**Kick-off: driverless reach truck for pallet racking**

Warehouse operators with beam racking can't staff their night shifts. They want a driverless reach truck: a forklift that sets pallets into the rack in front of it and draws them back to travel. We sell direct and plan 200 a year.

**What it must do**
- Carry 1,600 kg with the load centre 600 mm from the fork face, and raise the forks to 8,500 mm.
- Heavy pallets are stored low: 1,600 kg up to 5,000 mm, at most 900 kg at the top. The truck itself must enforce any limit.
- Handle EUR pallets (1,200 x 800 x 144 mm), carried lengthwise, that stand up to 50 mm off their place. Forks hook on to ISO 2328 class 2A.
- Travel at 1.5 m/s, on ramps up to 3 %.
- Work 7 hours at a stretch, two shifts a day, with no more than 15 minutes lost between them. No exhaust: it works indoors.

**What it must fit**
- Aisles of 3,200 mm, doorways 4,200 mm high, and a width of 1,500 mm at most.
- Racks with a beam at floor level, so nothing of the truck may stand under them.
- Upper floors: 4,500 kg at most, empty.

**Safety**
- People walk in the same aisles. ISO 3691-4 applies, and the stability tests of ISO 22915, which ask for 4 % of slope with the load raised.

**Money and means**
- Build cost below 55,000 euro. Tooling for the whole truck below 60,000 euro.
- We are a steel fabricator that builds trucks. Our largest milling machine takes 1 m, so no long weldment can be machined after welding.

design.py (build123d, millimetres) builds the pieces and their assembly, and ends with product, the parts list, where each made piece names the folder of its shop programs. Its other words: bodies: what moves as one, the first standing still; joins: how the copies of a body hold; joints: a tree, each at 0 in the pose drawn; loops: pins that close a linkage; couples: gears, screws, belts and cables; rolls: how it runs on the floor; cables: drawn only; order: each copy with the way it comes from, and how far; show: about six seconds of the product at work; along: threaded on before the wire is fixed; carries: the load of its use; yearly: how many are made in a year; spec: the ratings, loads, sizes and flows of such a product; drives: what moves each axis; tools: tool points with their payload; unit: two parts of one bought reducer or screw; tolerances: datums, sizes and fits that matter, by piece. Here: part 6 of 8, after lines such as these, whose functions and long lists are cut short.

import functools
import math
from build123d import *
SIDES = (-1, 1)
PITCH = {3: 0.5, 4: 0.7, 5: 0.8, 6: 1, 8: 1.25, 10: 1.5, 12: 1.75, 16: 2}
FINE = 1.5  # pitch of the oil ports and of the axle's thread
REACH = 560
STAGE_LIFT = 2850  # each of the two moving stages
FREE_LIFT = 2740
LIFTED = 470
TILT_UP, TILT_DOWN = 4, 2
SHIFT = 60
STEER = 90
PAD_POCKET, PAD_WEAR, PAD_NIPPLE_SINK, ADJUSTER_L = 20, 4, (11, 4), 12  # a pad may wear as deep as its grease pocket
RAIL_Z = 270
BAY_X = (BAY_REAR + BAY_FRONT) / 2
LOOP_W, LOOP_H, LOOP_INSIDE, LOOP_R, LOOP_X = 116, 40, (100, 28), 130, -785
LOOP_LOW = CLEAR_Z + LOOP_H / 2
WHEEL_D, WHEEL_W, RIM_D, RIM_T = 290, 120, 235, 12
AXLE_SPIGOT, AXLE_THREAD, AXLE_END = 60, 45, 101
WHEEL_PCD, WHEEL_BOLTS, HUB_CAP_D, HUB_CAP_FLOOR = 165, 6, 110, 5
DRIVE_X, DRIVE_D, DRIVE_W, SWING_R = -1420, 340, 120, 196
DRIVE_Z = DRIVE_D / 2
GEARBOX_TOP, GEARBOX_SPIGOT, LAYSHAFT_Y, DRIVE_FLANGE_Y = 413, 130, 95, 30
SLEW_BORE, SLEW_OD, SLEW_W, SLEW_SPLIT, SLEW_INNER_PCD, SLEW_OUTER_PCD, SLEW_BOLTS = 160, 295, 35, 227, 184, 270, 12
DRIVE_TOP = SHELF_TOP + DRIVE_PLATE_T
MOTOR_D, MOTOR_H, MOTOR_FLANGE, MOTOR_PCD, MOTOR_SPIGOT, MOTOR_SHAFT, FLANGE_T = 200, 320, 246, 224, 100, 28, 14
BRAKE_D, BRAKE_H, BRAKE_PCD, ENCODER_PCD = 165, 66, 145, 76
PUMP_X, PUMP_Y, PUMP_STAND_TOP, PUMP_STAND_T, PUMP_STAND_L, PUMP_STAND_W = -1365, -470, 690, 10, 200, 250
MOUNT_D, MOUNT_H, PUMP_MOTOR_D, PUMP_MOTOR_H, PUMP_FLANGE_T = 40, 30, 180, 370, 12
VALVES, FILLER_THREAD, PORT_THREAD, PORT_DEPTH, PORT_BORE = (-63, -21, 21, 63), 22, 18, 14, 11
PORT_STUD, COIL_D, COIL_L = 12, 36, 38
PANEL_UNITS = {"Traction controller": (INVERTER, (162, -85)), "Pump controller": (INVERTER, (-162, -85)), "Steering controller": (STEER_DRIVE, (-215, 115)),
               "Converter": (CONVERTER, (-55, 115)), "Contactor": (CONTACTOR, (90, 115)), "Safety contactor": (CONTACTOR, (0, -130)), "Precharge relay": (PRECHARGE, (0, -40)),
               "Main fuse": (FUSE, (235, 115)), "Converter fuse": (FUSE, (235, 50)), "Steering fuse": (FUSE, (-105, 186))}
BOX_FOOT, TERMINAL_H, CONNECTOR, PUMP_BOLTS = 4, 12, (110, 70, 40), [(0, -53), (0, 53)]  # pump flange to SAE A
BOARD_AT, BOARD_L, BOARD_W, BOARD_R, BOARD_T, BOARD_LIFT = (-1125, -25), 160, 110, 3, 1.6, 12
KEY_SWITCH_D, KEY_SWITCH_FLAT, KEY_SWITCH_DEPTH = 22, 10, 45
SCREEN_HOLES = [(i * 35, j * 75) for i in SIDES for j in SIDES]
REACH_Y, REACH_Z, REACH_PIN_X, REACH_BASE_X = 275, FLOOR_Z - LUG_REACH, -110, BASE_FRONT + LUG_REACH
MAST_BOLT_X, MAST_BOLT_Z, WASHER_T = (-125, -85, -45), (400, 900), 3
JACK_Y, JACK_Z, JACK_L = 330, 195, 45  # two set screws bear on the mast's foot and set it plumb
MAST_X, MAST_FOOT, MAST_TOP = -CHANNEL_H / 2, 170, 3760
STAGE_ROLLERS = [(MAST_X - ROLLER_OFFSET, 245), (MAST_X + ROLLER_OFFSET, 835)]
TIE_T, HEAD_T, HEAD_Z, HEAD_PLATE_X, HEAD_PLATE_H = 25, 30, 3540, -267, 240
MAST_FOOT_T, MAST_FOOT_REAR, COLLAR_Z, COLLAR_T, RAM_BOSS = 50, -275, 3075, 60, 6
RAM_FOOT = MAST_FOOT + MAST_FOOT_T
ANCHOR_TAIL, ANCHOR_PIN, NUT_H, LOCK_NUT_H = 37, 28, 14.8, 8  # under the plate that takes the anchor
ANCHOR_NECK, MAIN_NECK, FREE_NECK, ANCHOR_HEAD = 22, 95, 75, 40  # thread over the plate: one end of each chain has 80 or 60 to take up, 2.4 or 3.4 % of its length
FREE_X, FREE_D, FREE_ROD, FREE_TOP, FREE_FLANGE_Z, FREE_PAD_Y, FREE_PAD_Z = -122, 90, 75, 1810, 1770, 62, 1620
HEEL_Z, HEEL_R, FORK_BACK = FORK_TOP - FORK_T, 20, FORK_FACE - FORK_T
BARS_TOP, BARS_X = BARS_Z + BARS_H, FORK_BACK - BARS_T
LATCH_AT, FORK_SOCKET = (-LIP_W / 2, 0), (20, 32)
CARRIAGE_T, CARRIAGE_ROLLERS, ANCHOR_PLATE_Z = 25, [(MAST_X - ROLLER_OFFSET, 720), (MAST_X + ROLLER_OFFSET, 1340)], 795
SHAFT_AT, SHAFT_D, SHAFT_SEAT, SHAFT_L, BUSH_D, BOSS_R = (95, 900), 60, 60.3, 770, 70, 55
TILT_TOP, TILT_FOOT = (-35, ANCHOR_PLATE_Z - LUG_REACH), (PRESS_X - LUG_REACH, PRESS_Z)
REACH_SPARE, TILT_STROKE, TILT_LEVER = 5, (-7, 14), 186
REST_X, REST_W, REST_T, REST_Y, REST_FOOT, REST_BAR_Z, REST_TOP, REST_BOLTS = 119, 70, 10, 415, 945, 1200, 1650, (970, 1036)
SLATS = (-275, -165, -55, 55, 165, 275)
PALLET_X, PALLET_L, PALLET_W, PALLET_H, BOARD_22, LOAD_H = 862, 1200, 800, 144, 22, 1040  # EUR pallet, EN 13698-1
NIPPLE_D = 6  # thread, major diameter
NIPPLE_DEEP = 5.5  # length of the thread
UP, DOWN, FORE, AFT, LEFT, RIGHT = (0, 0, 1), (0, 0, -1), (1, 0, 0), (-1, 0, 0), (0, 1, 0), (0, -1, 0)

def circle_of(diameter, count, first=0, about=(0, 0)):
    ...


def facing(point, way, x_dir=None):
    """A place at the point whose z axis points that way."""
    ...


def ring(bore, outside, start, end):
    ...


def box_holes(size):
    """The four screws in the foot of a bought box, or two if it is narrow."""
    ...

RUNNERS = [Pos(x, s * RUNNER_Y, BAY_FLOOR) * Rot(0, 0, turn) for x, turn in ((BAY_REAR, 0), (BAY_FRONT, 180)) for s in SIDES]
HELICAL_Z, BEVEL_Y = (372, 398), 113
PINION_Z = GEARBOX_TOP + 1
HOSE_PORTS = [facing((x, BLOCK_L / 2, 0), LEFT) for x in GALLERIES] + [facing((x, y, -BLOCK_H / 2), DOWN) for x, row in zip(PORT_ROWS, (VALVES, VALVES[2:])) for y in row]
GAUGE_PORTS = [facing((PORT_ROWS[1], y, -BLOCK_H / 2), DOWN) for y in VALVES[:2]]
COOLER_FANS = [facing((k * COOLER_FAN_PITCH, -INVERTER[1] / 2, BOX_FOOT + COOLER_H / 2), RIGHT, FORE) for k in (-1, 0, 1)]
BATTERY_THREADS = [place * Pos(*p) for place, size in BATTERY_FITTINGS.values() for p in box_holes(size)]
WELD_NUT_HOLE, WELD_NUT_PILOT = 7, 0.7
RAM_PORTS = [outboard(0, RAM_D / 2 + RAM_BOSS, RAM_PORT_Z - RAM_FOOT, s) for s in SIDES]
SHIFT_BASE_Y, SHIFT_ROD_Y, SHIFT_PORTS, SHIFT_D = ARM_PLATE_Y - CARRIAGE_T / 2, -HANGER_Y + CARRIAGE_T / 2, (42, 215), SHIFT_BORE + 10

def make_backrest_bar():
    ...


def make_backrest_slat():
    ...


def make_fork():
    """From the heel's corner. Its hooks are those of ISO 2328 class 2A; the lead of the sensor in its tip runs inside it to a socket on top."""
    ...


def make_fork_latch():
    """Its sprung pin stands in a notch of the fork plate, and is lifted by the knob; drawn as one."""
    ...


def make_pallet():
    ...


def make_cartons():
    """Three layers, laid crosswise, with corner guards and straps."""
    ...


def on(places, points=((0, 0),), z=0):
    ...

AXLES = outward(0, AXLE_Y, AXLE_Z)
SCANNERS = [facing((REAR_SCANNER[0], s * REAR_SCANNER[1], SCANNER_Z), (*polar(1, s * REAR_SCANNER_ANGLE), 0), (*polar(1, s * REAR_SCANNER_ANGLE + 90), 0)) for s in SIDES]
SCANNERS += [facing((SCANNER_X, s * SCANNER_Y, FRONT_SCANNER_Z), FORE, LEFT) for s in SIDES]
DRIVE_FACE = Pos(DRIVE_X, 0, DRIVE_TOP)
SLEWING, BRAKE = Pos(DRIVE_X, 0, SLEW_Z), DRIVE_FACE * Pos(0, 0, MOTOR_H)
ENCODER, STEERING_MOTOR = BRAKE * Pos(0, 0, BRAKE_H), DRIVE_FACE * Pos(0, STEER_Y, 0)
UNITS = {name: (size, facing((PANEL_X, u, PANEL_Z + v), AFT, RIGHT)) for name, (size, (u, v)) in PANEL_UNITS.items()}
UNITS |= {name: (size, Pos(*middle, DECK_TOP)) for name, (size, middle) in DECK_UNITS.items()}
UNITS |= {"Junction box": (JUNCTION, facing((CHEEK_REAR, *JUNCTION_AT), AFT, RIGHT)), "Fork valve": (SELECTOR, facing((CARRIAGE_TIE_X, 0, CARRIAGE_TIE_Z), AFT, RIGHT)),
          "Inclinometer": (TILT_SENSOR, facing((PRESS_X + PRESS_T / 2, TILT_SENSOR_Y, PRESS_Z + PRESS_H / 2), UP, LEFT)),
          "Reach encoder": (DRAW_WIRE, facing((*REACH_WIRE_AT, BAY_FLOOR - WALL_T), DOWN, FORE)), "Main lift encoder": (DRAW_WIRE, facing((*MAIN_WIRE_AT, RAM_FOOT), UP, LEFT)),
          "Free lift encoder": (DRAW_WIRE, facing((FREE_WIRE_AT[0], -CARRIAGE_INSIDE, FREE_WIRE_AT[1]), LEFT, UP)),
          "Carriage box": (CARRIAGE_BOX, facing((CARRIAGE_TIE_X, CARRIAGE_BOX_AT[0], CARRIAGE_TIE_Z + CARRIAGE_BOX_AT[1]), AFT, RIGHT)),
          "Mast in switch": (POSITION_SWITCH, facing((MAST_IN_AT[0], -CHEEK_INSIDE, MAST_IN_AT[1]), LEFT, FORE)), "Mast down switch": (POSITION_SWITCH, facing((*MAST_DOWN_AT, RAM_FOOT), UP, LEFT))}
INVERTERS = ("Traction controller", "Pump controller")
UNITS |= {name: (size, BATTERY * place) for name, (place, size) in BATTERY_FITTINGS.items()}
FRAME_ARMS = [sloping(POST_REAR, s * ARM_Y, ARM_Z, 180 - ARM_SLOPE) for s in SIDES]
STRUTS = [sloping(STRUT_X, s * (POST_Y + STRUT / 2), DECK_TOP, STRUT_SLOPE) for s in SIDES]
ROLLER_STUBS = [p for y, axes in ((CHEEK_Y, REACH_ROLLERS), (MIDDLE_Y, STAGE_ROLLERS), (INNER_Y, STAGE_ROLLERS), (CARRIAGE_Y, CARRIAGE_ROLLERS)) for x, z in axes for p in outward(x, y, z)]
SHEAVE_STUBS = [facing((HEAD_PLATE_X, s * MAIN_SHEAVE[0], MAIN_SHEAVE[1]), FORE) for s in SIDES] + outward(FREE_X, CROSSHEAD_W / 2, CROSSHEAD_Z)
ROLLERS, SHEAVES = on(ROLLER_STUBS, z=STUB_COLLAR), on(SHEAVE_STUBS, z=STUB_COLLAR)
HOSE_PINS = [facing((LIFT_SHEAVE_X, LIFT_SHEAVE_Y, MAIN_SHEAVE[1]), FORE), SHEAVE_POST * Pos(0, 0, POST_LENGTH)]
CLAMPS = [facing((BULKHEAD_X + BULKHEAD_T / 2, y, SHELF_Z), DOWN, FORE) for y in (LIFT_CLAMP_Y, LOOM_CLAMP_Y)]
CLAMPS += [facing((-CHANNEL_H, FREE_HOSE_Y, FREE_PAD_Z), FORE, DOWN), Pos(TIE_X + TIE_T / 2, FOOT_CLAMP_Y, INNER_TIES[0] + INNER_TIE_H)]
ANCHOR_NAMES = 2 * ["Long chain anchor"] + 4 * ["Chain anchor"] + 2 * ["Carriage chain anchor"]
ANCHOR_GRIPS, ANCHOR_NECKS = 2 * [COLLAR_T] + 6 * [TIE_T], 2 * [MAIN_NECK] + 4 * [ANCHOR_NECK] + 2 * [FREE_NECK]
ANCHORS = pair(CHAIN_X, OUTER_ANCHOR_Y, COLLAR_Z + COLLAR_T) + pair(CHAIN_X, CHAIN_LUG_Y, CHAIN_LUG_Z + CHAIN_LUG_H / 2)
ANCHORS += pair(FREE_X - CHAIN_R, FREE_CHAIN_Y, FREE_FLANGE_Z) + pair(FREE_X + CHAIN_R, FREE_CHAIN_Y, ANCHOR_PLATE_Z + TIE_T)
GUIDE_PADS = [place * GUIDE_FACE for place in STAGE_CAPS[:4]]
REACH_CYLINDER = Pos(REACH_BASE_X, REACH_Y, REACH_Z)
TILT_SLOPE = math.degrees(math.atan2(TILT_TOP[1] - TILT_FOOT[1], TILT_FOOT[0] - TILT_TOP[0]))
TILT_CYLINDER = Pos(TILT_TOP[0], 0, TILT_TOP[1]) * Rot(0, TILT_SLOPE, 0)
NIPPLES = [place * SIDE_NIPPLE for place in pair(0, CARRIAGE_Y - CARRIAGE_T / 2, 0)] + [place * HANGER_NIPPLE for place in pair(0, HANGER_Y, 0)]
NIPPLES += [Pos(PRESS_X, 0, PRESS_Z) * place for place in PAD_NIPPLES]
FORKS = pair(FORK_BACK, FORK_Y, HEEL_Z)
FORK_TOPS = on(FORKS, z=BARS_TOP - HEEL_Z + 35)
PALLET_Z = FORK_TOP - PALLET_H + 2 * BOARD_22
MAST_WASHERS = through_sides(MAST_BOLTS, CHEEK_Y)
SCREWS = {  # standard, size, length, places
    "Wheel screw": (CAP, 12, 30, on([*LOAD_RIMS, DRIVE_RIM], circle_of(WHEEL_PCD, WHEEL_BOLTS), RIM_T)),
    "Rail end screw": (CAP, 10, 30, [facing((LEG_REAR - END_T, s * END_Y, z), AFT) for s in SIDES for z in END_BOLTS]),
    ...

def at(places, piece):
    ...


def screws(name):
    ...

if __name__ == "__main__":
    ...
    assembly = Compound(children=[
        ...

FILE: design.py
        Pos(REST_X, 0, REST_BAR_Z) * make_backrest_bar(),  # Backrest bar-1
        *at([Pos(REST_X, y, REST_BAR_Z) for y in SLATS], make_backrest_slat()),  # Backrest slat
        *at(FORKS, make_fork()),  # Fork
        *at(on(FORK_TOPS, [LATCH_AT]), make_fork_latch()),  # Fork latch
        Pos(PALLET_X, 0, PALLET_Z) * make_pallet(),  # Pallet-1
        Pos(PALLET_X, 0, PALLET_Z + PALLET_H) * make_cartons(),  # Cartons-1
        *screws("Wheel screw"),  # Wheel screw
        *screws("Rail end screw"),  # Rail end screw
        *screws("Nose screw"),  # Nose screw
        *screws("Scanner screw"),  # Scanner screw
        *screws("Keeper screw"),  # Keeper screw
        *screws("Foot screw"),  # Foot screw
        *screws("Gate screw"),  # Gate screw
        *screws("Edge screw"),  # Edge screw
        *screws("Runner screw"),  # Runner screw
        *screws("Energy chain screw"),  # Energy chain screw
        *screws("Inner ring screw"),  # Inner ring screw
        *screws("Outer ring screw"),  # Outer ring screw
        *screws("Drive plate screw"),  # Drive plate screw
        *screws("Motor screw"),  # Motor screw
        *screws("Brake screw"),  # Brake screw
        *screws("Encoder screw"),  # Encoder screw
        *screws("Pinion screw"),  # Pinion screw
        *screws("Home mark screw"),  # Home mark screw
        *screws("Pump screw"),  # Pump screw
        *screws("Pump flange screw"),  # Pump flange screw
        *screws("Clamp screw"),  # Clamp screw
        *screws("Tank screw"),  # Tank screw
        *screws("Filter screw"),  # Filter screw
        *screws("Valve block screw"),  # Valve block screw
        *screws("Panel screw"),  # Panel screw
        *screws("Unit screw"),  # Unit screw
        *screws("Deck screw"),  # Deck screw
        *screws("Spine screw"),  # Spine screw
        *screws("Fan screw"),  # Fan screw
        *screws("Hood screw"),  # Hood screw
        *screws("Cabinet screw"),  # Cabinet screw
        *screws("Door screw"),  # Door screw
        *screws("Screen screw"),  # Screen screw
        *screws("Board screw"),  # Board screw
        *screws("Lidar screw"),  # Lidar screw
        *screws("Bracket screw"),  # Bracket screw
        *screws("Visor screw"),  # Visor screw
        *screws("Frame fitting screw"),  # Frame fitting screw
        *screws("Mast fitting screw"),  # Mast fitting screw
        *screws("Camera screw"),  # Camera screw
        *screws("Stub screw"),  # Stub screw
        *screws("Stay screw"),  # Stay screw
        *at(MAST_WASHERS, ring(17, 30, 0, WASHER_T)),  # Mast washer
        *screws("Mast screw"),  # Mast screw
        *screws("Cheek screw"),  # Cheek screw
        *screws("Jack screw"),  # Jack screw
        *screws("Stage cap screw"),  # Stage cap screw
        *screws("Guide screw"),  # Guide screw
        *screws("Slack switch screw"),  # Slack switch screw
        *screws("Rod screw"),  # Rod screw
        *screws("Ram foot screw"),  # Ram foot screw
        *screws("Ram pad screw"),  # Ram pad screw
        *screws("Chain lug screw"),  # Chain lug screw
        *screws("Shaft screw"),  # Shaft screw
        *screws("Shift cylinder screw"),  # Shift cylinder screw
        *screws("Pad screw"),  # Pad screw
        *screws("Backrest screw"),  # Backrest screw
        *screws("Fork stop screw"),  # Fork stop screw
    ])


# ---------------------------------------------------------------- product

S355, DC01, C45, CRMO, ALU, ACETAL = "structural steel S355", "steel DC01", "steel C45", "alloy steel 42CrMo4", "aluminium 6061-T6", "acetal (POM)"
GREY, DARK, ORANGE, ZINC, BLACK = "#5a5f68 paint", "#3c4047 paint", "#e58a1f plastic", "zinc steel", "black plastic"

MADE = {
    (S355, GREY): ["Side plate", "Leg plate", "Leg top", "Reach rail", "Bulkhead", "Front wall", "Battery floor", "Rear base", "Drive shelf", "Cylinder lug", "Rail end", "Stub axle",
                   "Ledge", "Scanner hanger", "Belly plate", "Trough side", "Hold-down bar", "Energy chain arm", "Stage cap", "Chain keeper",
                   "Tow eye", "Leg nose", "Scanner guard", "Scanner seat", "Lamp bracket", "Camera bracket", "Lamp visor", "Sheave stub",
                   "Battery gate", "Pump stand", "Pump leg", "Deck", "Right post", "Left post", "Post cap", "Frame arm", "Frame strut", "Frame beam", "Lidar post", "Lidar plate",
                   "Carriage cheek", "Carriage floor", "Carriage wall", "Carriage stay", "Roller stub", "Right outer channel", "Left outer channel", "Right stage channel", "Left stage channel", "Top tie plate",
                   "Mid tie plate", "Tie tube", "Tie cap", "Mast hanger", "Mast foot", "Ram collar", "Overhead bracket", "Middle foot", "Middle head", "Sheave plate", "Inner foot",
                   "Lower tie", "Ram tie", "Upper tie", "Chain lug", "Crosshead", "Sheave post", "Fork carriage side", "Anchor plate", "Anchor rib", "Fork carriage tie", "Right tilt arm", "Left tilt arm",
                   "Pressure bar", "Fork plate", "Shift hanger", "Backrest hoop", "Backrest bar", "Backrest slat"],
    (S355, DARK): ["Drive plate", "Hood spine", "Fan plate", "Anti-tip foot", "Tank back", "Tank bottom", "Tank baffle", "Tank shell", "Tank lid", "Suction spout"],
    (S355, ZINC): ["Hub cap", "Stay guard", "Sheave washer"],
    (S355, "steel"): ["Bearing spacer"],
    (DC01, GREY): ["Cabinet", "Cabinet door", "Cabinet end", "Screen bracket"],
    (C45, ZINC): ["Chain sheave"],
    (DC01, ZINC): ["Mast shim"],
    ("ductile iron", DARK): ["Wheel hub"],
    (CRMO, "blackened steel"): ["Ring gear", "Steering pinion", "Cylinder pin"],
    (CRMO, "chrome"): ["Fork shaft"],
    ("phosphor bronze", "bronze"): ["Thrust pad", "Pivot bush", "Slide pad"],
    (ALU, "aluminium"): ["Power panel"],
    (ACETAL, "white plastic"): ["Hose sheave", "Lift hose sheave", "Guide pad", "Battery runner"],
    ("ABS", ORANGE): ["Right hood", "Left hood", "Rear hood"],
    ("FR4", "green"): ["Valve driver board"],
}


def bought(name, material, *parts):
    """The pieces of one bought unit: (piece, finish, grams), with its threads after them if it has any."""
    return {piece: {"bought": name, "material": material, "finish": finish, "grams": grams, **({"threads": [t for group in threads for t in group]} if threads else {})}
            for piece, finish, grams, *threads in parts}


def threads(male, d, length, places, pitch=None):
    """Threads that run from each place against its z axis."""
    return [{"male": male, "d": d, "pitch": pitch or PITCH[d], "from": tuple(p.position), "to": tuple((p * Pos(0, 0, -length)).position)} for p in places]


def level(points, z):
    return [Pos(*p, z) for p in points]


ORIGIN, UNDER = [Pos()], [facing((0, 0, 0), DOWN)]
PIECES = {name: {"folder": name.lower().replace(" ", "_").replace("-", "_"), "material": material, "finish": finish} for (material, finish), names in MADE.items() for name in names}
# These come out in service, or hold ABS and polycarbonate, which liquid thread lock would crack
PATCHED = ("Hood screw", "Gate screw", "Door screw", "Cabinet screw", "Fork stop screw", "Runner screw", "Guide screw", "Edge screw", "Keeper screw", "Unit screw", "Fan screw", "Frame fitting screw", "Mast fitting screw")
PIECES |= {name: {"bought": f"{standard} M{d}x{length} {'10.9' if d >= 8 else '8.8'} with {'a nylon locking patch' if name in PATCHED else 'thread lock'}"} for name, (standard, d, length, _) in SCREWS.items()}
PIECES |= {"Anchor nut": {"bought": "ISO4032 M16"}, "Fan nut": {"bought": "ISO4032 M4"}, "Lock nut": {"bought": "ISO4035 M16"}, "Mast washer": {"bought": "ISO7089 M16"}, "Jack screw": {"bought": f"ISO4026 M16x{JACK_L} 45H"}}
for entry in (
    bought("shaft circlip DIN 471 25 x 1.2, groove 23.9 x 1.3", "spring steel", ("Circlip", "blackened steel", 2)),
    bought("shim ring 25 x 35 x 2, steel, DIN 988, from a set of 0.3 to 2", "steel strip, cold rolled", ("Pin shim", "steel", 7.4)),
    bought("rubber buffer 30 x 30, M8 stud", "rubber NR", ("Rail buffer", "black rubber", 35, threads(True, 8, 11, ORIGIN))),
    bought("safety laser scanner, 275 deg, 24 V 4 W", "aluminium", ("Safety scanner", "#33363b paint", 550), ("Safety scanner window", "black glass", 120)),
    bought("aluminium C rail 30 x 12 for a safety edge, 1,220 long", "aluminium", ("Side edge rail", "#3c4047 paint", 470)),
    bought("aluminium C rail 30 x 12 for a safety edge, bent to a template", "aluminium", ("Rear edge rail", "#3c4047 paint", 650)),
    bought("pressure-sensitive safety edge 35 x 35, ISO 13856-2, 1,220 long", "rubber EPDM", ("Side safety edge", "#4a4d53 rubber", 650)),
    bought("pressure-sensitive safety edge 35 x 35, ISO 13856-2, 1,700 long", "rubber EPDM", ("Rear safety edge", "#4a4d53 rubber", 900)),
    bought("energy chain 100 x 28 inside, radius 130, 750 long", "PA6", ("Energy chain bend", BLACK, 1400)),
    bought("end bracket with strain relief for an energy chain 100 x 28", "PA6", ("Energy chain end", BLACK, 150)),
    bought("taper roller bearing 30210, 50 x 90 x 21.75", "bearing steel 100Cr6", ("Wheel bearing outer ring", "ground steel", 180), ("Wheel bearing inner ring", "ground steel", 360)),
    bought("shaft seal 60 x 90 x 8, NBR", "rubber NBR", ("Wheel seal", "black rubber", 40)),
    bought("bearing lock nut DIN 981 KM 9, M45 x 1.5, self-locking", "steel", ("Axle nut", "blackened steel", 120, threads(False, AXLE_THREAD, 10, [Pos(0, 0, 10)], FINE))),
    bought("polyurethane load wheel 290 x 120 on a steel rim, 3,100 kg", "steel", ("Load wheel rim", "#2b2d30 paint", 10400), ("Load wheel tyre", "#4e423a rubber", 3150)),
    bought("polyurethane drive wheel 340 x 120 on a steel rim, 2,800 kg", "steel", ("Drive wheel rim", "#2b2d30 paint", 13000), ("Drive wheel tyre", "#b8763c rubber", 4500)),
    bought("sealed crossed roller slewing bearing 160 x 295 x 35, static 173 kN", "bearing steel",
           ("Slewing bearing outer ring", "ground steel", 6500, threads(False, 10, SLEW_W, level(circle_of(SLEW_OUTER_PCD, SLEW_BOLTS, 15), SLEW_W))), ("Slewing bearing inner ring", "ground steel", 4900)),
    bought("helical bevel gearbox 20:1 for a steered drive wheel, 1,600 N m, in oil", "cast iron and steel",
           ("Gearbox housing", "#26282b paint", 31000, threads(False, 10, 13, level(circle_of(SLEW_INNER_PCD, SLEW_BOLTS, 15), GEARBOX_TOP))), ("Gearbox input", "steel", 400),
           ("Gearbox layshaft", "steel", 4300), ("Gearbox output", "steel", 10500, threads(False, 12, 20, level(circle_of(WHEEL_PCD, WHEEL_BOLTS), DRIVE_FLANGE_Y + 20)))),
    bought("AC traction motor 48 V 6.5 kW, 1,750 rpm, 35 N m rated, 80 N m peak", "steel, copper and aluminium",
           ("Traction motor stator", "#26282b paint", 36000, threads(False, 8, 18, level(circle_of(BRAKE_PCD, 3), MOTOR_H))), ("Traction motor rotor", "steel", 18000)),
    bought("spring-applied brake 60 N m, 24 V 50 W, 165 x 66, with a latching hand release and its microswitch", "steel",
           ("Brake body", ZINC, 7000, threads(False, 5, 12, level(circle_of(ENCODER_PCD, 2), BRAKE_H))), ("Brake disc", "black", 580), ("Brake release lever", ZINC, 300)),
    bought("hollow shaft safety encoder 58 mm, PL d, 1,024 pulses on two outputs, 24 V", "aluminium", ("Traction encoder", "aluminium", 300)),
    bought("steering servo motor 48 V 400 W with a two-channel absolute encoder, PL d, and planetary reducer 50:1, 95 N m rated, 200 N m peak", "steel and aluminium",
           ("Steering motor", "aluminium", 8000), ("Steering motor shaft", "steel", 1100, threads(False, 8, 20, [facing((0, 0, PINION_Z + 1 - DRIVE_TOP), DOWN)]))),
    bought("end washer 9 x 36 x 3", "steel", ("Pinion washer", ZINC, 22)),
    bought("inductive proximity switch M12, 24 V, switches at 3 mm", "brass", ("Steering home switch", "nickel", 60, threads(True, 12, 60, ORIGIN))),
    bought("rubber buffer mount 40 x 30 M8, stud 10 mm and tapped hole", "rubber CR", ("Pump mount", "black rubber", 90, threads(True, 8, PUMP_STAND_T, ORIGIN), threads(False, 8, 10, [Pos(0, 0, MOUNT_H)]))),
    bought("AC pump motor 48 V 11 kW S3 15%, with encoder and SAE A face", "steel, copper and aluminium", ("Pump motor", "#26282b paint", 44000, threads(False, 10, 16, [facing((*p, 0), DOWN) for p in PUMP_BOLTS]))),
    bought("hydraulic gear pump 19 cm3, 210 bar, SAE A flange, with a relief valve set to 180 bar", "aluminium", ("Gear pump", "aluminium", 4500)),
    bought("triple hose clamp for one 9 mm and two 12 mm lines", "PP", ("Hose clamp", "#2f5a3c plastic", 50)),
    bought("triple cable clamp for lines of 6, 12 and 7 mm", "PP", ("Loom clamp", "#2f5a3c plastic", 50)),
    bought("hose clamp for two 19 mm and two 12 mm lines", "PP", ("Lift hose clamp", "#2f5a3c plastic", 70)),
    bought("return line filter 80 l/min, tank top, with its flange seal, down pipe and diffuser", "aluminium", ("Return filter", "aluminium", 1700)),
    bought("filler breather cap M22 x 1.5 with seal and dipstick", "PA6", ("Filler cap", "red plastic", 60, threads(True, FILLER_THREAD, 12, ORIGIN, FINE))),
    bought("magnetic drain plug DIN 908 M18 x 1.5 with sealing ring", "steel", ("Drain plug", ZINC, 34, threads(True, PORT_THREAD, 10.5, ORIGIN, FINE))),
    bought("forklift control valve block, four proportional sections of 50 l/min with two coils of 24 V 0.8 A each, seat-tight holding valves, compensated lowering and hand lowering, 210 bar", "steel and aluminium",
           ("Valve block", "aluminium", 8500, threads(False, PORT_THREAD, PORT_DEPTH, HOSE_PORTS + GAUGE_PORTS, FINE))),
    bought("straight hose adaptor M18 x 1.5 with seal, 315 bar", "steel", ("Port fitting", ZINC, 60, threads(True, PORT_THREAD, PORT_STUD, ORIGIN, FINE))),
    bought("safety pressure sensor 250 bar, PL d, M18 x 1.5, two outputs of 4 to 20 mA", "stainless steel", ("Pressure sensor", "stainless steel", 90, threads(True, PORT_THREAD, PORT_STUD, ORIGIN, FINE))),
    bought("AC motor controller 48 V 350 A, CAN, on a finned heat sink with three fans 40 x 28 of 24 V 0.2 A", "aluminium",
           ("Traction controller", BLACK, 5200), ("Pump controller", BLACK, 5200), ("Controller fan", BLACK, 45)),
    bought("axial fan 120 x 120 x 38, 24 V, 185 m3/h", "pbt, glass-filled", ("Bay fan frame", BLACK, 180), ("Bay fan rotor", "dark grey plastic", 124)),
    bought("servo controller 48 V 40 A, CAN", "aluminium", ("Steering controller", BLACK, 800)),
    bought("DC/DC converter 48 V to 24 V, 600 W, with a second output fused at 2 A", "aluminium", ("Converter", "aluminium", 1200)),
    bought("main contactor 48 V 400 A with a mirror contact, coil 24 V 0.5 A", "PA6", ("Contactor", BLACK, 900), ("Safety contactor", BLACK, 900)),
    bought("precharge relay 48 V with a resistor of 10 ohm 50 W, a fuse of 7.5 A and a voltage monitor, coil 24 V 0.1 A", "aluminium", ("Precharge relay", "aluminium", 300)),
    bought("fuse 425 A in its holder", "PA6", ("Main fuse", BLACK, 200)),
    bought("fuse 15 A in its holder", "PA6", ("Converter fuse", BLACK, 150)),
    bought("fuse 40 A in its holder", "PA6", ("Steering fuse", BLACK, 150)),
    bought("lithium iron phosphate traction battery 51.2 V 300 Ah in a steel case, with protection board and thermistors", "steel and cells",
           ("Battery", "#62676f paint", 550000, threads(False, 5, 10, BATTERY_THREADS))),
    bought("state of charge display with two keys", "PC", ("Battery display", "#b4b5a6 plastic", 200)),
    bought("charging inlet with a sprung flap, 200 A", "PA6", ("Charge socket", "#33363a plastic", 300)),
    bought("battery connector DIN 43589, 320 A, with pilot contacts", "PA6", ("Battery connector", BLACK, 600)),
    bought("battery plug DIN 43589, 320 A, with pilot contacts and a handle", "PA6", ("Battery plug", "red plastic", 800)),
    bought("key switch 22 mm, off and on, 60 V DC 15 A", "zinc alloy", ("Key switch", "chrome", 90, threads(True, KEY_SWITCH_D, 14, ORIGIN, FINE))),
    bought("key selector 22 mm, automatic and manual, two contacts in each position, 24 V", "zinc alloy", ("Mode switch", "chrome", 90, threads(True, KEY_SWITCH_D, 14, ORIGIN, FINE))),
    bought("lit push button 22 mm, blue, 24 V", "PA6", ("Reset button", "blue plastic", 45, threads(True, KEY_SWITCH_D, 14, ORIGIN, FINE))),
    bought("panel socket 22 mm, 12 poles, with dust cap, for a hold-to-run pendant", "brass", ("Pendant socket", "nickel", 80, threads(True, KEY_SWITCH_D, 14, ORIGIN, FINE))),
    bought("panel nut M22 x 1.5", "brass", ("Key switch nut", "nickel", 10, threads(False, KEY_SWITCH_D, 5, [Pos(0, 0, 5)], FINE))),
    bought("two-channel safety draw-wire encoder, PL d, 3 m of travel and a wire extension, 24 V, CANopen Safety", "aluminium",
           ("Reach encoder", "aluminium", 900), ("Main lift encoder", "aluminium", 900), ("Free lift encoder", "aluminium", 900)),
    bought("post M6 for the eye of a draw wire", "stainless steel", ("Wire post", "stainless steel", 48, threads(True, 6, 10, ORIGIN))),
    bought("inductive safety switch, PL d, two outputs, 24 V, sure to switch at 12 mm", "PA6", ("Mast in switch", "#e8c23a plastic", 130), ("Mast down switch", "#e8c23a plastic", 130)),
    bought("ribbed tube plug 60 x 40", "HDPE", ("Arm plug", BLACK, 12)),
    bought("navigation lidar 360 deg, 24 V 10 W", "aluminium", ("Navigation lidar", "#d8d8d4 paint", 500), ("Navigation lidar window", "#b8302a plastic", 250)),
    bought("depth camera 24 V 6 W, Ethernet", "aluminium", ("Obstacle camera", BLACK, 400)),
    bought("blue spot LED lamp 24 V 8 W", "aluminium", ("Spot lamp", "#9a9da2 paint", 500)),
    bought("amber LED flasher 24 V 4 W", "PC", ("Amber lamp", "#ffab1e plastic", 220)),
    bought("red LED lamp 24 V 3 W", "PC", ("Red lamp", "#d0332a plastic", 120)),
    bought("voice alarm 24 V 10 W", "ABS", ("Voice alarm", "#f07a1e plastic", 600)),
    bought("emergency stop button 40 mm, 2 NC, with guard collar", "PA6", ("Emergency stop collar", "#e8c23a plastic", 90), ("Emergency stop button", "red plastic", 15)),
    bought("emergency stop station 40 mm, 2 NC", "PC", ("Emergency stop station", "#e8c23a plastic", 170), ("Emergency stop station button", "red plastic", 15)),
    bought("WLAN aerial, M12 stud", "ABS", ("Aerial", "#d8d8d4 plastic", 50, threads(True, 12, 14, ORIGIN))),
    bought("hexagon weld nut DIN 929 M5", "steel", ("Weld nut", GREY, 2, threads(False, 5, 4 + WELD_NUT_PILOT, [Pos(0, 0, WELD_NUT_PILOT)]))),
    bought("flanged spacer sleeve 6.2 x 7.6 x 4.1, flange 20", "stainless steel", ("Hood sleeve", "stainless steel", 2.7)),
    bought("hollow lock screw M16 x 12, hexagon 8 through", "alloy steel", ("Pad adjuster", "blackened steel", 12, threads(True, 16, ADJUSTER_L, ORIGIN))),
    bought("flush grease nipple M6, DIN 3405 A", "zinc steel", ("Pad nipple", ZINC, 2, threads(True, NIPPLE_D, NIPPLE_DEEP, ORIGIN))),
    bought("ribbed cable bushing for a 25 mm hole", "PA6", ("Beam bushing", BLACK, 7)),
    bought("ribbed cable bushing for a 40 mm hole", "PA6", ("Stop lead bushing", BLACK, 10)),
    bought("ribbed cable bushing for a 70 mm hole", "PA6", ("Battery lead bushing", BLACK, 18)),
    bought("oval rubber grommet for a slot of 130 x 40, 8 mm panel", "rubber", ("Slot grommet", "black rubber", 14)),
    bought("ribbed tube plug 30 x 30", "HDPE", ("Strut plug", BLACK, 5)),
    bought("ribbed round tube plug 55", "HDPE", ("Stay plug", BLACK, 14)),
    bought("thin nut M12", "steel", ("Aerial nut", ZINC, 8, threads(False, 12, 6, [Pos(0, 0, 6)]))),
    bought("rubber grommet for a 35 mm hole, 35 x 28, 2 mm panel", "rubber", ("Grommet", "black rubber", 5.3)),
    bought("touch screen 12 inch with loudspeaker, 24 V 18 W", "aluminium", ("Touch screen", BLACK, 2600, threads(False, 5, 10, [facing((*p, 0), DOWN) for p in SCREEN_HOLES]))),
    bought("fanless navigation computer 24 V 45 W", "aluminium", ("Navigation computer", "aluminium", 2400)),
    bought("safety controller PL e, with force-guided relay outputs and fused supply outputs, 24 V 8 W", "PC", ("Safety controller", "#e8c23a plastic", 700)),
    bought("Ethernet switch with WLAN client, 24 V 9 W", "aluminium", ("Radio switch", "#3b5d86 paint", 600)),
    bought("hexagon standoff M3 x 12, male and female", "brass", ("Board standoff", "brass", 3, threads(True, 3, 6, ORIGIN), threads(False, 3, 7, [Pos(0, 0, BOARD_LIFT)]))),
    bought("hydraulic cylinder 50/30 x 570, eye ends with hardened bushes and grease nipples for 25 mm pins, end cushions, 210 bar", "steel", ("Reach cylinder barrel", DARK, 6400), ("Reach cylinder rod", "chrome", 4800)),
    bought("junction box IP65 with terminals, a safe input node on CAN and an Ethernet switch, 24 V 5 W", "aluminium", ("Junction box", "#c9cac6 paint", 2400)),
    bought("junction box IP65 with terminals, a safe input node on CAN and a valve output, 24 V 3 W", "aluminium", ("Carriage box", "#c9cac6 paint", 800)),
    bought("sealed mast roller bearing 50 x 133.4 x 30, static 90 kN", "bearing steel 100Cr6", ("Roller inner ring", "ground steel", 800), ("Roller outer ring", "ground steel", 1900)),
    bought("sealed cylindrical roller bearing 50 x 80 x 30, static 80 kN", "bearing steel 100Cr6", ("Sheave bearing inner ring", "ground steel", 320), ("Sheave bearing outer ring", "ground steel", 240)),
    bought("shoulder screw ISO 7379 20 x 40, M16", "steel", ("Hose sheave screw", "blackened steel", 200, threads(True, 16, 22, ORIGIN))),
    bought("leaf chain anchor M16 x 84 for BL 544, cross-drilled", "alloy steel", ("Chain anchor", ZINC, 250, threads(True, 16, ANCHOR_NECK + TIE_T + ANCHOR_TAIL, [Pos(0, 0, ANCHOR_NECK)]))),
    bought("leaf chain anchor M16 x 137 for BL 544, cross-drilled", "alloy steel", ("Carriage chain anchor", ZINC, 330, threads(True, 16, FREE_NECK + TIE_T + ANCHOR_TAIL, [Pos(0, 0, FREE_NECK)]))),
    bought("leaf chain anchor M16 x 192 for BL 544, cross-drilled", "alloy steel", ("Long chain anchor", ZINC, 410, threads(True, 16, MAIN_NECK + COLLAR_T + ANCHOR_TAIL, [Pos(0, 0, MAIN_NECK)]))),
    bought("slotted spring pin ISO 8752 4 x 30, heavy duty, 11.24 kN", "spring steel", ("Anchor pin", "oiled spring steel", 1.77)),
    bought("safety limit switch with roller lever, 2 contacts, 24 V", "zinc alloy", ("Slack chain switch", "#c9cac6 paint", 180)),
    bought("grease nipple M6, DIN 71412 A, straight", "zinc steel", ("Grease nipple", ZINC, 3.1, threads(True, NIPPLE_D, NIPPLE_DEEP, ORIGIN))),
    bought("forged fork 100 x 45 x 1,150, ISO 2328 class 2A, proof-tested to ISO 2330, with a distance sensor in its tip, 24 V", "alloy steel",
           ("Fork", DARK, 54000, threads(False, 16, 35, [Pos(*LATCH_AT, BARS_TOP - HEEL_Z + 35)]))),
    bought("sprung fork latch M16 with a 12 mm pin", "steel", ("Fork latch", ZINC, 110, threads(True, 16, 20, ORIGIN))),
    bought("single-acting hydraulic lift cylinder, rod 50 x 2,855, cushioned, 210 bar", "steel", ("Main ram barrel", DARK, 29000, threads(False, PORT_THREAD, PORT_STUD, RAM_PORTS, FINE)),
           ("Main ram rod", "chrome", 51000, threads(False, 16, 30, [Pos(0, 0, HEAD_Z - RAM_FOOT)]))),
    bought("hose burst valve, elbow M18 x 1.5", "steel", ("Hose burst valve", ZINC, 450, threads(True, PORT_THREAD, PORT_STUD, ORIGIN, FINE))),
    bought("pressure test and bleed coupling M18 x 1.5", "steel", ("Test coupling", ZINC, 70, threads(True, PORT_THREAD, PORT_STUD, ORIGIN, FINE))),
    bought("amber LED beacon 24 V 6 W on a wall bracket", "PC", ("Beacon base", BLACK, 200), ("Beacon dome", "#ff8a14 plastic", 150)),
    bought("red line LED projector 24 V 12 W", "aluminium", ("Line projector", "#dc4a28 paint", 450)),
    bought("single-acting hydraulic free lift cylinder, rod 75 x 1,390, with chain anchor flange and hose burst valve, 210 bar", "steel",
           ("Free ram barrel", DARK, 22000, threads(False, 16, 24, UNDER)),
           ("Free ram rod", "chrome", 25000, threads(True, 24, 28, [Pos(0, 0, 28)], FINE))),
    bought("selector valve 6/2 with load holding valve, 24 V 1.2 A, 210 bar", "steel", ("Fork valve", ZINC, 3200)),
    bought("hydraulic cylinder 80/40 x 21, eye ends with hardened bushes and grease nipples for 25 mm pins, 210 bar", "steel", ("Tilt cylinder barrel", DARK, 3300), ("Tilt cylinder rod", "chrome", 2500)),
    bought("inclinometer 24 V, CAN", "aluminium", ("Inclinometer", BLACK, 120)),
    bought("hydraulic cylinder 50/25 x 120 with position encoder, tapped ends, 210 bar", "steel", ("Shift cylinder barrel", DARK, 2800, threads(False, 12, 22, UNDER)),
           ("Shift cylinder rod", "chrome", 1700, threads(False, 12, 22, [Pos(0, 0, SHIFT_BASE_Y - SHIFT_ROD_Y)]))),
    bought("3D pallet camera with load photocell and inputs for the fork tips, 24 V 8 W, Ethernet", "aluminium", ("Pallet camera", BLACK, 500)),
):
    PIECES |= entry
for name in ("Grommet", "Slot grommet", "Circlip", "Side safety edge", "Rear safety edge"):
    PIECES[name]["flexible"] = True
PIECES["Pallet"] = {"bought": "EUR pallet 1200 x 800", "material": "pine", "finish": "pine", "grams": 25000, "prop": True}
PIECES["Cartons"] = {"bought": "strapped cartons", "material": "card", "finish": "#b08a64 paint", "grams": 75000, "prop": True}


def n(name, *numbers):
    """Copies of a piece, by number."""
    return [f"{name}-{k}" for k in numbers]


def one(*names):
    return [f"{name}-1" for name in names]


def both(*names):
    return [copy for name in names for copy in n(name, 1, 2)]


def every(name):
    return n(name, *range(1, len(SCREWS[name][3]) + 1))


def unit_screws(name):
    names = list(UNITS)
    first = sum(len(box_holes(UNITS[other][0])) for other in names[:names.index(name)])
    return every("Unit screw")[first:first + len(box_holes(UNITS[name][0]))]


def with_screws(name):
    return one(name) + unit_screws(name)


def on_stubs(*numbers):
    """Rollers 1 to 16, with their pads."""
    return [copy for k in numbers for copy in [f"{name}-{k}" for name in ("Roller stub", "Roller inner ring", "Thrust pad", "Pad nipple")] + n("Pad adjuster", 2 * k - 1, 2 * k)]


def on_sheave_stubs(*numbers):
    return [f"{name}-{k}" for k in numbers for name in ("Sheave stub", "Sheave bearing inner ring", "Sheave washer", "Stub screw")]


def anchor(k):
    name = ANCHOR_NAMES[k - 1]
    return n(name, k - ANCHOR_NAMES.index(name))


def anchors(*numbers):
    return [copy for k in numbers for copy in anchor(k) + n("Anchor nut", 2 * k - 1, 2 * k) + n("Lock nut", k) + n("Anchor pin", k)]


def caps(*numbers):
    guides = [copy for k in numbers if k <= len(GUIDE_PADS) for copy in n("Guide pad", k) + n("Guide screw", 2 * k - 1, 2 * k)]
    return n("Stage cap", *numbers) + [copy for k in numbers for copy in n("Stage cap screw", 3 * k - 2, 3 * k - 1, 3 * k)] + guides


def slack_switch(k):
    return n("Slack chain switch", k) + n("Slack switch screw", 2 * k - 1, 2 * k)


def loop_end(k):
    return n("Energy chain end", k) + n("Energy chain screw", 2 * k - 1, 2 * k)


def clamps(*numbers):
    copies = one("Lift hose clamp", "Loom clamp") + both("Hose clamp")
    return [copy for k in numbers for copy in (copies[k - 1], *n("Clamp screw", 2 * k - 1, 2 * k))]


def pinned(k):
    return n("Cylinder lug", 2 * k - 1, 2 * k) + n("Cylinder pin", k) + n("Pin shim", 2 * k - 1, 2 * k) + n("Circlip", k) + n("Keeper screw", k)


ROLLER_BODIES = [body for body in ("reach carriage", "middle stage", "inner stage", "fork carriage") for _ in range(4)]
SHEAVE_BODIES = ["middle stage"] * 2 + ["crosshead"] * 2
HOSE_SHEAVES = one("Lift hose sheave", "Hose sheave")
WASHERS = n("Mast washer", *range(1, len(MAST_WASHERS) + 1))
WHEELS = {1: "right load wheel", 2: "left load wheel"}
MIDDLE, INNER = (n("Right stage channel", k) + n("Left stage channel", k) for k in (1, 2))
BODIES = {
    "chassis": one("Bulkhead"),
    "steering head": one("Slewing bearing inner ring", "Ring gear", "Home mark screw", "Gearbox housing") + every("Inner ring screw"),
    "drive wheel": one("Gearbox output", "Drive wheel rim", "Drive wheel tyre") + every("Wheel screw")[12:],
    "layshaft": one("Gearbox layshaft"),
    "traction rotor": one("Gearbox input", "Traction motor rotor", "Brake disc"),
    "steering pinion": one("Steering motor shaft", "Steering pinion", "Pinion washer", "Pinion screw"),
    **{body: [f"{name}-{k}" for name in ("Wheel hub", "Wheel seal", "Hub cap", "Load wheel rim", "Load wheel tyre")] + n("Wheel bearing outer ring", 2 * k - 1, 2 * k) + every("Wheel screw")[6 * k - 6:6 * k]
       for k, body in WHEELS.items()},
    "reach carriage": one("Carriage floor", "Carriage wall", "Energy chain arm", "Right outer channel", "Left outer channel", "Mast foot", "Overhead bracket")
    + both("Carriage cheek", "Carriage stay", "Stay plug", "Stay guard", "Stay screw", "Top tie plate", "Mid tie plate", "Tie tube", "Mast hanger", "Ram collar", "Main ram barrel", "Hose burst valve", "Test coupling", "Beacon base",
           "Beacon dome", "Line projector", "Emergency stop station", "Emergency stop station button") + n("Tie cap", 1, 2, 3, 4) + n("Obstacle camera", 2) + with_screws("Junction box")
    + with_screws("Main lift encoder") + WASHERS + every("Mast screw") + every("Mast fitting screw") + on_stubs(1, 2, 3, 4) + anchors(1, 2) + pinned(2)
    + n("Mast shim", 1, 2, 3, 4) + every("Jack screw") + n("Lock nut", 9, 10) + caps(1, 2) + slack_switch(1) + slack_switch(2) + loop_end(2)
    + with_screws("Mast in switch") + with_screws("Mast down switch") + every("Cheek screw"),
    "energy chain": one("Energy chain bend"),
    "middle stage": one("Middle foot", "Middle head", "Sheave plate", "Hose sheave screw") + MIDDLE + both("Main ram rod", "Rod screw") + on_stubs(5, 6, 7, 8) + on_sheave_stubs(1, 2) + caps(3, 4),
    "inner stage": one("Inner foot", "Lower tie", "Ram tie", "Upper tie", "Free ram barrel", "Ram foot screw", "Wire post") + INNER + both("Chain lug", "Ram pad screw") + every("Chain lug screw")
    + on_stubs(9, 10, 11, 12) + anchors(3, 4, 5, 6) + clamps(3, 4) + caps(5, 6),
    "crosshead": one("Free ram rod", "Crosshead", "Sheave post", "Chain keeper") + n("Hose sheave screw", 2) + on_sheave_stubs(3, 4),
    "fork carriage": one("Anchor plate", "Anchor rib", "Fork carriage tie") + both("Fork carriage side", "Pivot bush", "Grease nipple") + with_screws("Fork valve") + on_stubs(13, 14, 15, 16) + anchors(7, 8)
    + pinned(3) + slack_switch(3) + slack_switch(4) + with_screws("Carriage box") + with_screws("Free lift encoder"),
    "tilt frame": one("Fork shaft", "Right tilt arm", "Left tilt arm", "Pressure bar", "Shift cylinder barrel", "Shift cylinder screw") + both("Slide pad", "Shaft screw") + every("Pad screw")
    + with_screws("Inclinometer") + pinned(4) + n("Grease nipple", 5, 6),
    "reach barrel": one("Reach cylinder barrel"),
    "reach rod": one("Reach cylinder rod"),
    "tilt barrel": one("Tilt cylinder barrel"),
    "tilt rod": one("Tilt cylinder rod"),
    "forks": one("Fork plate", "Shift cylinder rod", "Pallet camera", "Backrest hoop", "Backrest bar", "Pallet", "Cartons") + both("Shift hanger", "Fork", "Fork latch", "Fork stop screw", "Camera screw")
    + n("Pivot bush", 3, 4) + n("Grease nipple", 3, 4) + n("Shift cylinder screw", 2) + n("Backrest slat", *range(1, len(SLATS) + 1)) + every("Backrest screw"),
    **{f"roller {k}": n("Roller outer ring", k) for k in range(1, len(ROLLERS) + 1)},
    **{f"chain sheave {k}": n("Chain sheave", k) + n("Sheave bearing outer ring", k) for k in range(1, len(SHEAVES) + 1)},
    **{f"hose sheave {k}": [copy] for k, copy in enumerate(HOSE_SHEAVES, 1)},
}


def way_of(place, sign=1):
    return tuple(round(v, 6) for v in Plane(place).z_dir * sign)


def joint(name, kind, parent, child, point, axis, span=None):
    return {"name": name, "type": kind, "on": parent, "moves": child, "at": tuple(point), "axis": axis, **({"range": span} if span else {})}


def wheel(name, parent, place):
    return joint(name, "hinge", parent, name, place.position, way_of(place))


TILT_WAY = (math.cos(math.radians(TILT_SLOPE)), 0, -math.sin(math.radians(TILT_SLOPE)))
FREE_SPAN = [-LIFTED, FREE_LIFT - LIFTED]
JOINTS = [
    joint("steer", "hinge", "chassis", "steering head", SLEWING.position, UP, [-STEER, STEER]),
    joint("traction", "hinge", "steering head", "drive wheel", (DRIVE_X, 0, DRIVE_Z), LEFT),
    joint("layshaft", "hinge", "steering head", "layshaft", (DRIVE_X, LAYSHAFT_Y, HELICAL_Z[0]), UP),
    wheel("traction rotor", "chassis", DRIVE_FACE),
    wheel("steering pinion", "chassis", STEERING_MOTOR),
    *[joint(body, "hinge", "chassis", body, (AXLES[k - 1] * Pos(0, 0, WHEEL_W / 2)).position, LEFT) for k, body in WHEELS.items()],
    joint("reach", "slide", "chassis", "reach carriage", (REACH_PIN_X, 0, RAIL_Z), FORE, [-REACH, 0]),
    joint("energy chain", "slide", "chassis", "energy chain", (LOOP_X, 0, LOOP_LOW), FORE, [-REACH / 2, 0]) | {"lifts_off": True},  # it only lies in its trough
    joint("reach barrel", "hinge", "chassis", "reach barrel", REACH_CYLINDER.position, LEFT, [-1, 1]),  # both barrels have the range that their pinned rods leave them
    joint("reach rod", "slide", "reach barrel", "reach rod", (REACH_PIN_X, REACH_Y, REACH_Z), FORE, [-REACH - REACH_SPARE, REACH_SPARE]),
    joint("main lift", "slide", "reach carriage", "middle stage", (MAST_X, 0, STAGE_ROLLERS[1][1]), UP, [0, STAGE_LIFT]),
    joint("inner lift", "slide", "middle stage", "inner stage", (MAST_X, 0, STAGE_ROLLERS[1][1]), UP, [0, STAGE_LIFT]),
    joint("free lift", "slide", "inner stage", "crosshead", (FREE_X, 0, FREE_TOP), UP, [v / 2 for v in FREE_SPAN]),
    joint("carriage lift", "slide", "inner stage", "fork carriage", (MAST_X, 0, CARRIAGE_ROLLERS[0][1]), UP, FREE_SPAN),
    joint("tilt", "hinge", "fork carriage", "tilt frame", (SHAFT_AT[0], 0, SHAFT_AT[1]), RIGHT, [-TILT_DOWN, TILT_UP]),
    joint("tilt barrel", "hinge", "fork carriage", "tilt barrel", TILT_CYLINDER.position, LEFT, [-8, 8]),
    joint("tilt rod", "slide", "tilt barrel", "tilt rod", (TILT_FOOT[0], 0, TILT_FOOT[1]), TILT_WAY, list(TILT_STROKE)),
    joint("side shift", "slide", "tilt frame", "forks", (SHAFT_AT[0], 0, SHAFT_AT[1]), LEFT, [-SHIFT, SHIFT]),
    *[wheel(f"roller {k}", body, place) for k, (body, place) in enumerate(zip(ROLLER_BODIES, ROLLERS), 1)],
    # The chains and hoses turn their sheaves
    *[wheel(f"chain sheave {k}", body, place) for k, (body, place) in enumerate(zip(SHEAVE_BODIES, SHEAVES), 1)],
    *[wheel(f"hose sheave {k}", body, place) for k, (body, place) in enumerate(zip(SHEAVE_BODIES[1:], HOSE_PINS), 1)],
]


def joined(kind, firsts, *others):
    """Each of the first copies with the copy beside it in each other list; a list of one serves for all."""
    return [[a, other[k % len(other)], kind] for other in others for k, a in enumerate(firsts)]


def welded(firsts, *others):  # MAG fillet welds in a jig; the cabinet's ends and nuts are resistance welded
    return joined("weld", firsts, *others)


OUTER, POSTS, TILT_ARMS = one("Right outer channel", "Left outer channel"), one("Right post", "Left post"), one("Right tilt arm", "Left tilt arm")
ROLLER_TRACKS = [(drive, track) for drive, tracks in (("reach", both("Reach rail")), ("main lift", OUTER), ("inner lift", MIDDLE), ("carriage lift", INNER)) for track in 2 * tracks]
JOINS = [
    *welded(both("Leg plate"), both("Reach rail"), both("Leg top"), both("Stub axle"), both("Drive shelf"), one("Bulkhead"), one("Rear base")),
    *welded(both("Side plate"), both("Leg top"), both("Drive shelf"), one("Bulkhead"), one("Front wall"), one("Battery floor"), one("Rear base")),
    *welded(one("Bulkhead", "Front wall"), one("Battery floor")), *welded(both("Drive shelf"), one("Bulkhead")),
    *welded(both("Cylinder lug"), one("Rear base")), *welded(both("Pump leg"), one("Drive shelf"), one("Pump stand")),
    *welded(both("Ledge"), both("Leg plate"), both("Side plate")), *welded(both("Scanner hanger"), both("Drive shelf")), *welded(both("Leg plate", "Trough side"), one("Belly plate")),
    *welded(both("Hold-down bar"), one("Bulkhead"), one("Front wall")), *welded(one("Tank baffle"), one("Tank bottom")), *welded(one("Energy chain arm"), one("Carriage wall")),
    *welded(both("Tow eye"), both("Drive shelf")), *welded(both("Scanner seat"), both("Reach rail")), *welded(both("Scanner guard"), both("Leg nose")), *welded(both("Hood spine"), one("Fan plate")),
    *welded(one("Tank back", "Tank bottom", "Tank lid", "Suction spout"), one("Tank shell")), *welded(one("Tank bottom", "Tank lid"), one("Tank back")),
    *welded(POSTS, one("Deck"), both("Post cap"), both("Frame arm"), both("Frame strut")), *welded(both("Frame strut"), one("Deck")), *welded(both("Frame arm"), one("Frame beam")),
    *welded(one("Frame beam", "Lidar plate"), one("Lidar post")), *welded(both("Cabinet end") + n("Weld nut", 1, 2, 3, 4, 5, 6), one("Cabinet")),
    *welded(both("Carriage cheek"), one("Carriage floor"), one("Carriage wall"), both("Carriage stay"), both("Roller stub"), n("Roller stub", 3, 4)),
    *welded(one("Carriage wall") + n("Cylinder lug", 3, 4), one("Carriage floor")),
    *welded(OUTER, both("Top tie plate"), both("Mid tie plate"), both("Mast hanger"), both("Ram collar"), one("Mast foot")),
    *welded(both("Mid tie plate") + n("Tie cap", 1, 3), one("Tie tube")), *welded(both("Top tie plate") + n("Tie cap", 2, 4) + one("Overhead bracket"), n("Tie tube", 2)),
    *welded(MIDDLE, one("Middle foot"), one("Middle head"), n("Roller stub", 5, 6), n("Roller stub", 7, 8)), *welded(one("Middle head") + both("Sheave stub"), one("Sheave plate")),
    *welded(INNER, one("Inner foot"), one("Lower tie"), one("Ram tie"), one("Upper tie"), n("Roller stub", 9, 10), n("Roller stub", 11, 12)), *welded(one("Inner foot"), one("Lower tie")),
    *welded(n("Sheave stub", 3, 4) + one("Sheave post", "Chain keeper"), one("Crosshead")),
    *welded(both("Fork carriage side"), one("Anchor plate"), one("Anchor rib"), one("Fork carriage tie"), n("Roller stub", 13, 14), n("Roller stub", 15, 16)),
    *welded(n("Cylinder lug", 5, 6) + one("Anchor rib"), one("Anchor plate")),
    *welded(TILT_ARMS + n("Cylinder lug", 7, 8), one("Pressure bar")), *welded(both("Shift hanger"), one("Fork plate")),
    *welded(n("Backrest slat", *range(1, len(SLATS) + 1)), one("Backrest bar"), one("Backrest hoop")), *welded(one("Backrest bar"), one("Backrest hoop")),
    *joined("press", both("Wheel hub"), n("Wheel bearing outer ring", 1, 3), n("Wheel bearing outer ring", 2, 4), both("Wheel seal"), both("Hub cap")),
    *joined("press", n("Chain sheave", 1, 2, 3, 4), n("Sheave bearing outer ring", 1, 2, 3, 4)),
    *[[f"{name}-{k}", f"Roller stub-{k}", "press"] for k in range(1, len(ROLLERS) + 1) for name in ("Roller inner ring", "Thrust pad")],
    *joined("press", n("Pivot bush", 1, 2, 3, 4), both("Fork carriage side", "Shift hanger")), *joined("press", both("Arm plug"), both("Frame arm")),
    *joined("press", one("Battery lead bushing", "Stop lead bushing"), one("Bulkhead")), *joined("snap", n("Slot grommet", 1, 2, 3), one("Deck")),
    *joined("snap", n("Circlip", 1, 2, 3, 4), n("Cylinder pin", 1, 2, 3, 4)), *joined("snap", n("Grommet", 1, 2, 3), one("Cabinet") + both("Cabinet end")),
    *joined("press", both("Strut plug", "Stay plug") + one("Beam bushing"), both("Frame strut", "Carriage stay") + one("Frame beam")),
    *joined("snap", both("Side safety edge") + one("Rear safety edge"), both("Side edge rail") + one("Rear edge rail")), *joined("press", one("Battery plug"), one("Battery connector")),
    *[[f"Anchor pin-{k}", *anchor(k), "press"] for k in range(1, len(ANCHORS) + 1)],
    *joined("rests", len(RUNNERS) * one("Battery"), n("Battery runner", 1, 2, 3, 4)), *joined("rests", one("Cartons"), one("Pallet")),
]


# ---------------------------------------------------------------- order of assembly

SIDEWAYS = (RIGHT, LEFT)


def put(copies, way=None, travel=100):
    return [{"put": copies, **({"from": way, "travel": travel} if way else {})}]


def each(copies, way, travel=100):
    return [step for copy in copies for step in put([copy], way, travel)]


def from_sides(*pairs, travel=150, inward=False):
    """The right and the left copies of one unit each, from their own sides."""
    return [step for k, way in enumerate(SIDEWAYS[::-1] if inward else SIDEWAYS) for step in put([copies[k] for copies in pairs], way, travel)]


def driven(copies):
    """Screws, each along its own axis; those that point the same way go in one step."""
    steps = {}
    for copy in copies:
        name, _, number = copy.rpartition("-")
        steps.setdefault((way_of(SCREWS[name][3][int(number) - 1]), SCREWS[name][2] + 5), []).append(copy)
    return [step for (way, travel), group in steps.items() for step in put(group, way, travel)]


def mounted(name, travel=100):
    fans = n("Controller fan", *(len(COOLER_FANS) * INVERTERS.index(name) + k for k in (1, 2, 3))) if name in INVERTERS else []
    return put(one(name) + fans, way_of(UNITS[name][1]), travel) + driven(unit_screws(name))


def stubs_in(*numbers):
    return [step for k in numbers for step in put(n("Roller stub", k), way_of(ROLLER_STUBS[k - 1]), 60)]


def sheave_stubs_in(*numbers):
    return [step for k in numbers for step in put(n("Sheave stub", k), way_of(SHEAVE_STUBS[k - 1]), 60)]


def rollers_on(*numbers):
    """The adjusters go in from behind."""
    steps = []
    for k in numbers:
        way, back = way_of(ROLLERS[k - 1]), way_of(ROLLERS[k - 1], -1)
        steps += put(n("Roller inner ring", k) + n("Roller outer ring", k), way, 50) + group(f"pad {k}", put(n("Thrust pad", k)) + put(n("Pad nipple", k), back, 15))
        steps += put([f"@pad {k}"], way, 30) + each(n("Pad adjuster", 2 * k - 1, 2 * k), back, 55)
    return steps


def sheaves_on(*numbers):
    return [step for k in numbers for step in put([f"@sheave {k}"], way_of(SHEAVES[k - 1]), 50) + screwed_on(n("Sheave washer", k) + n("Stub screw", k), way_of(SHEAVES[k - 1]), 30)]

def anchors_in(*numbers):
    steps = []
    for k in numbers:
        tail, pin_way = ANCHOR_GRIPS[k - 1] + ANCHOR_TAIL, SIDEWAYS[(k + (k > 2)) % 2]
        steps += group(f"anchor {k}", put(anchor(k)) + put(n("Anchor nut", 2 * k - 1), DOWN, tail + 20)) + put([f"@anchor {k}"], UP, tail + 6)
        steps += put(n("Anchor nut", 2 * k), DOWN, 45) + put(n("Lock nut", k), DOWN, 30) + put(n("Anchor pin", k), pin_way, 25)
    return steps


def screwed_on(copies, way, travel):
    """A piece, and then its screws."""
    return put(copies[:1], way, travel) + driven(copies[1:])


def caps_on(*numbers):
    steps = []
    for k in numbers:
        cap, guide = caps(k)[:4], caps(k)[4:]
        steps += group(f"cap {k}", put(cap[:1]) + screwed_on(guide, way_of(GUIDE_PADS[k - 1]), 30)) if guide else []
        steps += screwed_on([f"@cap {k}" if guide else cap[0], *cap[1:]], UP, 50)
    return steps


def nipples_in(*numbers):
    return [step for k in numbers for step in put(n("Grease nipple", k), way_of(NIPPLES[k - 1]), 15)]


def clamps_on(*numbers):
    return [step for k in numbers for step in screwed_on(clamps(k), way_of(CLAMPS[k - 1]), 30)]


def runners_in():
    """Through the windows of the side plates."""
    return [step for k, place in enumerate(RUNNERS, 1) for step in along(n("Battery runner", k), ((BAY_X - place.position.X) / 10, 0, 15), (0, 2.2 * place.position.Y, 0))]


def pin_in(k):
    """The third pin and its rings come from below, between the tilt cylinder and the chain anchors."""
    pin_path, ring_path = ([(0, -94, 0), (0, 0, -150)], [(0, 12, 0), (-25, 0, 0), (0, 0, -150)]) if k == 3 else ([(0, -76, 0)], [(0, 12, 0)])
    rings = [step for copy in n("Pin shim", 2 * k - 1, 2 * k) + n("Circlip", k) for step in along([copy], *ring_path)]
    return along(n("Cylinder pin", k), *pin_path) + rings + driven(n("Keeper screw", k))


def group(name, steps):
    return [{"group": name, "steps": steps}]


def along(copies, *path):
    return [{"put": copies, "path": path}]


def load_wheel(k):
    way, inward = SIDEWAYS[k - 1], SIDEWAYS[2 - k]
    hub = put(n("Wheel hub", k)) + put(n("Wheel bearing outer ring", 2 * k - 1) + n("Wheel bearing inner ring", 2 * k - 1), inward, 60) + put(n("Wheel seal", k), inward, 30)
    hub += put(n("Bearing spacer", k), way, 80) + put(n("Wheel bearing outer ring", 2 * k) + n("Wheel bearing inner ring", 2 * k), way, 60)
    return (group(f"hub {k}", hub) + put([f"@hub {k}"], way, 150) + put(n("Axle nut", k), way, 40) + put(n("Hub cap", k), way, 30)
            + put(n("Load wheel rim", k) + n("Load wheel tyre", k), way, 150) + driven(every("Wheel screw")[6 * k - 6:6 * k]))


def scanner_on(k):
    return put(n("Safety scanner", k) + n("Safety scanner window", k), way_of(SCANNERS[k - 1]), 100) + driven(n("Scanner screw", 2 * k - 1, 2 * k))


def rail_end_on(k):
    """It goes in from between the legs, past the scanner's hanger."""
    steps = group(f"rail end {k}", put(n("Rail end", k)) + put(n("Rail buffer", k), FORE, 20)) + along([f"@rail end {k}"], (0, -90 * SIDES[k - 1], 0))
    return steps + driven(n("Rail end screw", 2 * k - 1, 2 * k)) + scanner_on(k)


def nose_on(k):
    """The scanner first, and then the nose over it."""
    steps = scanner_on(k + 2) + group(f"nose {k}", put(n("Leg nose", k)) + put(n("Scanner guard", k), FORE, 30) + put(n("Rail buffer", k + 2), AFT, 20))
    return steps + put([f"@nose {k}"], FORE, 100) + driven(n("Nose screw", 2 * k - 1, 2 * k))


CHASSIS = [
    *put(one("Rear base")), *each(both("Cylinder lug", "Leg plate"), FORE), *from_sides(both("Reach rail"), inward=True), *from_sides(both("Stub axle")), *each(both("Leg top"), UP),
    *put(one("Belly plate"), DOWN, 60), *each(both("Trough side", "Drive shelf", "Pump leg") + one("Bulkhead", "Pump stand"), UP), *each(both("Scanner hanger", "Tow eye"), DOWN, 20), *each(both("Scanner seat"), FORE, 40),
    *each(one("Battery floor") + both("Hold-down bar") + one("Front wall"), FORE), *from_sides(both("Ledge")), *from_sides(both("Side plate")),
    *load_wheel(1), *load_wheel(2), *each(both("Anti-tip foot"), DOWN, 40), *driven(every("Foot screw")), *rail_end_on(1), *rail_end_on(2), *mounted("Reach encoder"), *clamps_on(1, 2),
    *runners_in(), *driven(every("Runner screw")), *screwed_on(loop_end(1), UP, 50), *put(one("Energy chain bend"), UP, 80),
    *put(one("Reach cylinder barrel", "Reach cylinder rod"), FORE, 100), *pin_in(1),
]
DRIVE_UNIT = [
    *put(one("Gearbox housing", "Gearbox input", "Gearbox layshaft", "Gearbox output")), *put(one("Drive wheel rim", "Drive wheel tyre"), RIGHT, 200), *driven(every("Wheel screw")[12:]),
    *put(one("Ring gear"), UP), *driven(every("Home mark screw")), *put(one("Slewing bearing outer ring", "Slewing bearing inner ring"), UP), *driven(every("Inner ring screw")),
    *put(one("Drive plate"), UP), *driven(every("Outer ring screw")),
    *put(one("Traction motor stator", "Traction motor rotor"), UP, 200), *put(one("Steering motor", "Steering motor shaft"), UP, 150), *driven(every("Motor screw")),
    *put(one("Steering pinion"), DOWN, 60), *put(one("Pinion washer"), DOWN, 20), *driven(every("Pinion screw")), *put(one("Steering home switch"), UP, 80),
    *put(one("Brake body", "Brake disc", "Brake release lever"), UP, 120), *driven(every("Brake screw")), *put(one("Traction encoder"), UP, 50), *driven(every("Encoder screw")),
]
TANK_STEPS = [*put(one("Tank bottom")), *each(one("Tank baffle", "Tank shell"), UP, 300), *put(one("Suction spout"), RIGHT, 30), *put(one("Tank lid"), UP), *put(one("Tank back"), FORE),
              *put(one("Drain plug"), DOWN, 20)]
VALVE_STEPS = [*put(one("Valve block")), *put(both("Port fitting"), LEFT, 30), *put(n("Port fitting", 3, 4, 5, 6, 7, 8) + both("Pressure sensor"), DOWN, 30)]
PANEL_STEPS = [*put(one("Power panel")), *[step for name in PANEL_UNITS for step in mounted(name)]]
SENSOR_FRAME = [
    *put(one("Deck")), *each(POSTS + both("Post cap"), UP), *from_sides(both("Frame strut")), *each(both("Frame arm"), AFT), *each(one("Frame beam", "Lidar post", "Lidar plate"), UP),
    *put(both("Arm plug"), way_of(FRAME_ARMS[0]), 30), *put(both("Strut plug"), way_of(STRUTS[0]), 20), *put(one("Beam bushing"), DOWN, 50), *each(n("Slot grommet", 1, 2, 3), UP, 20),
]
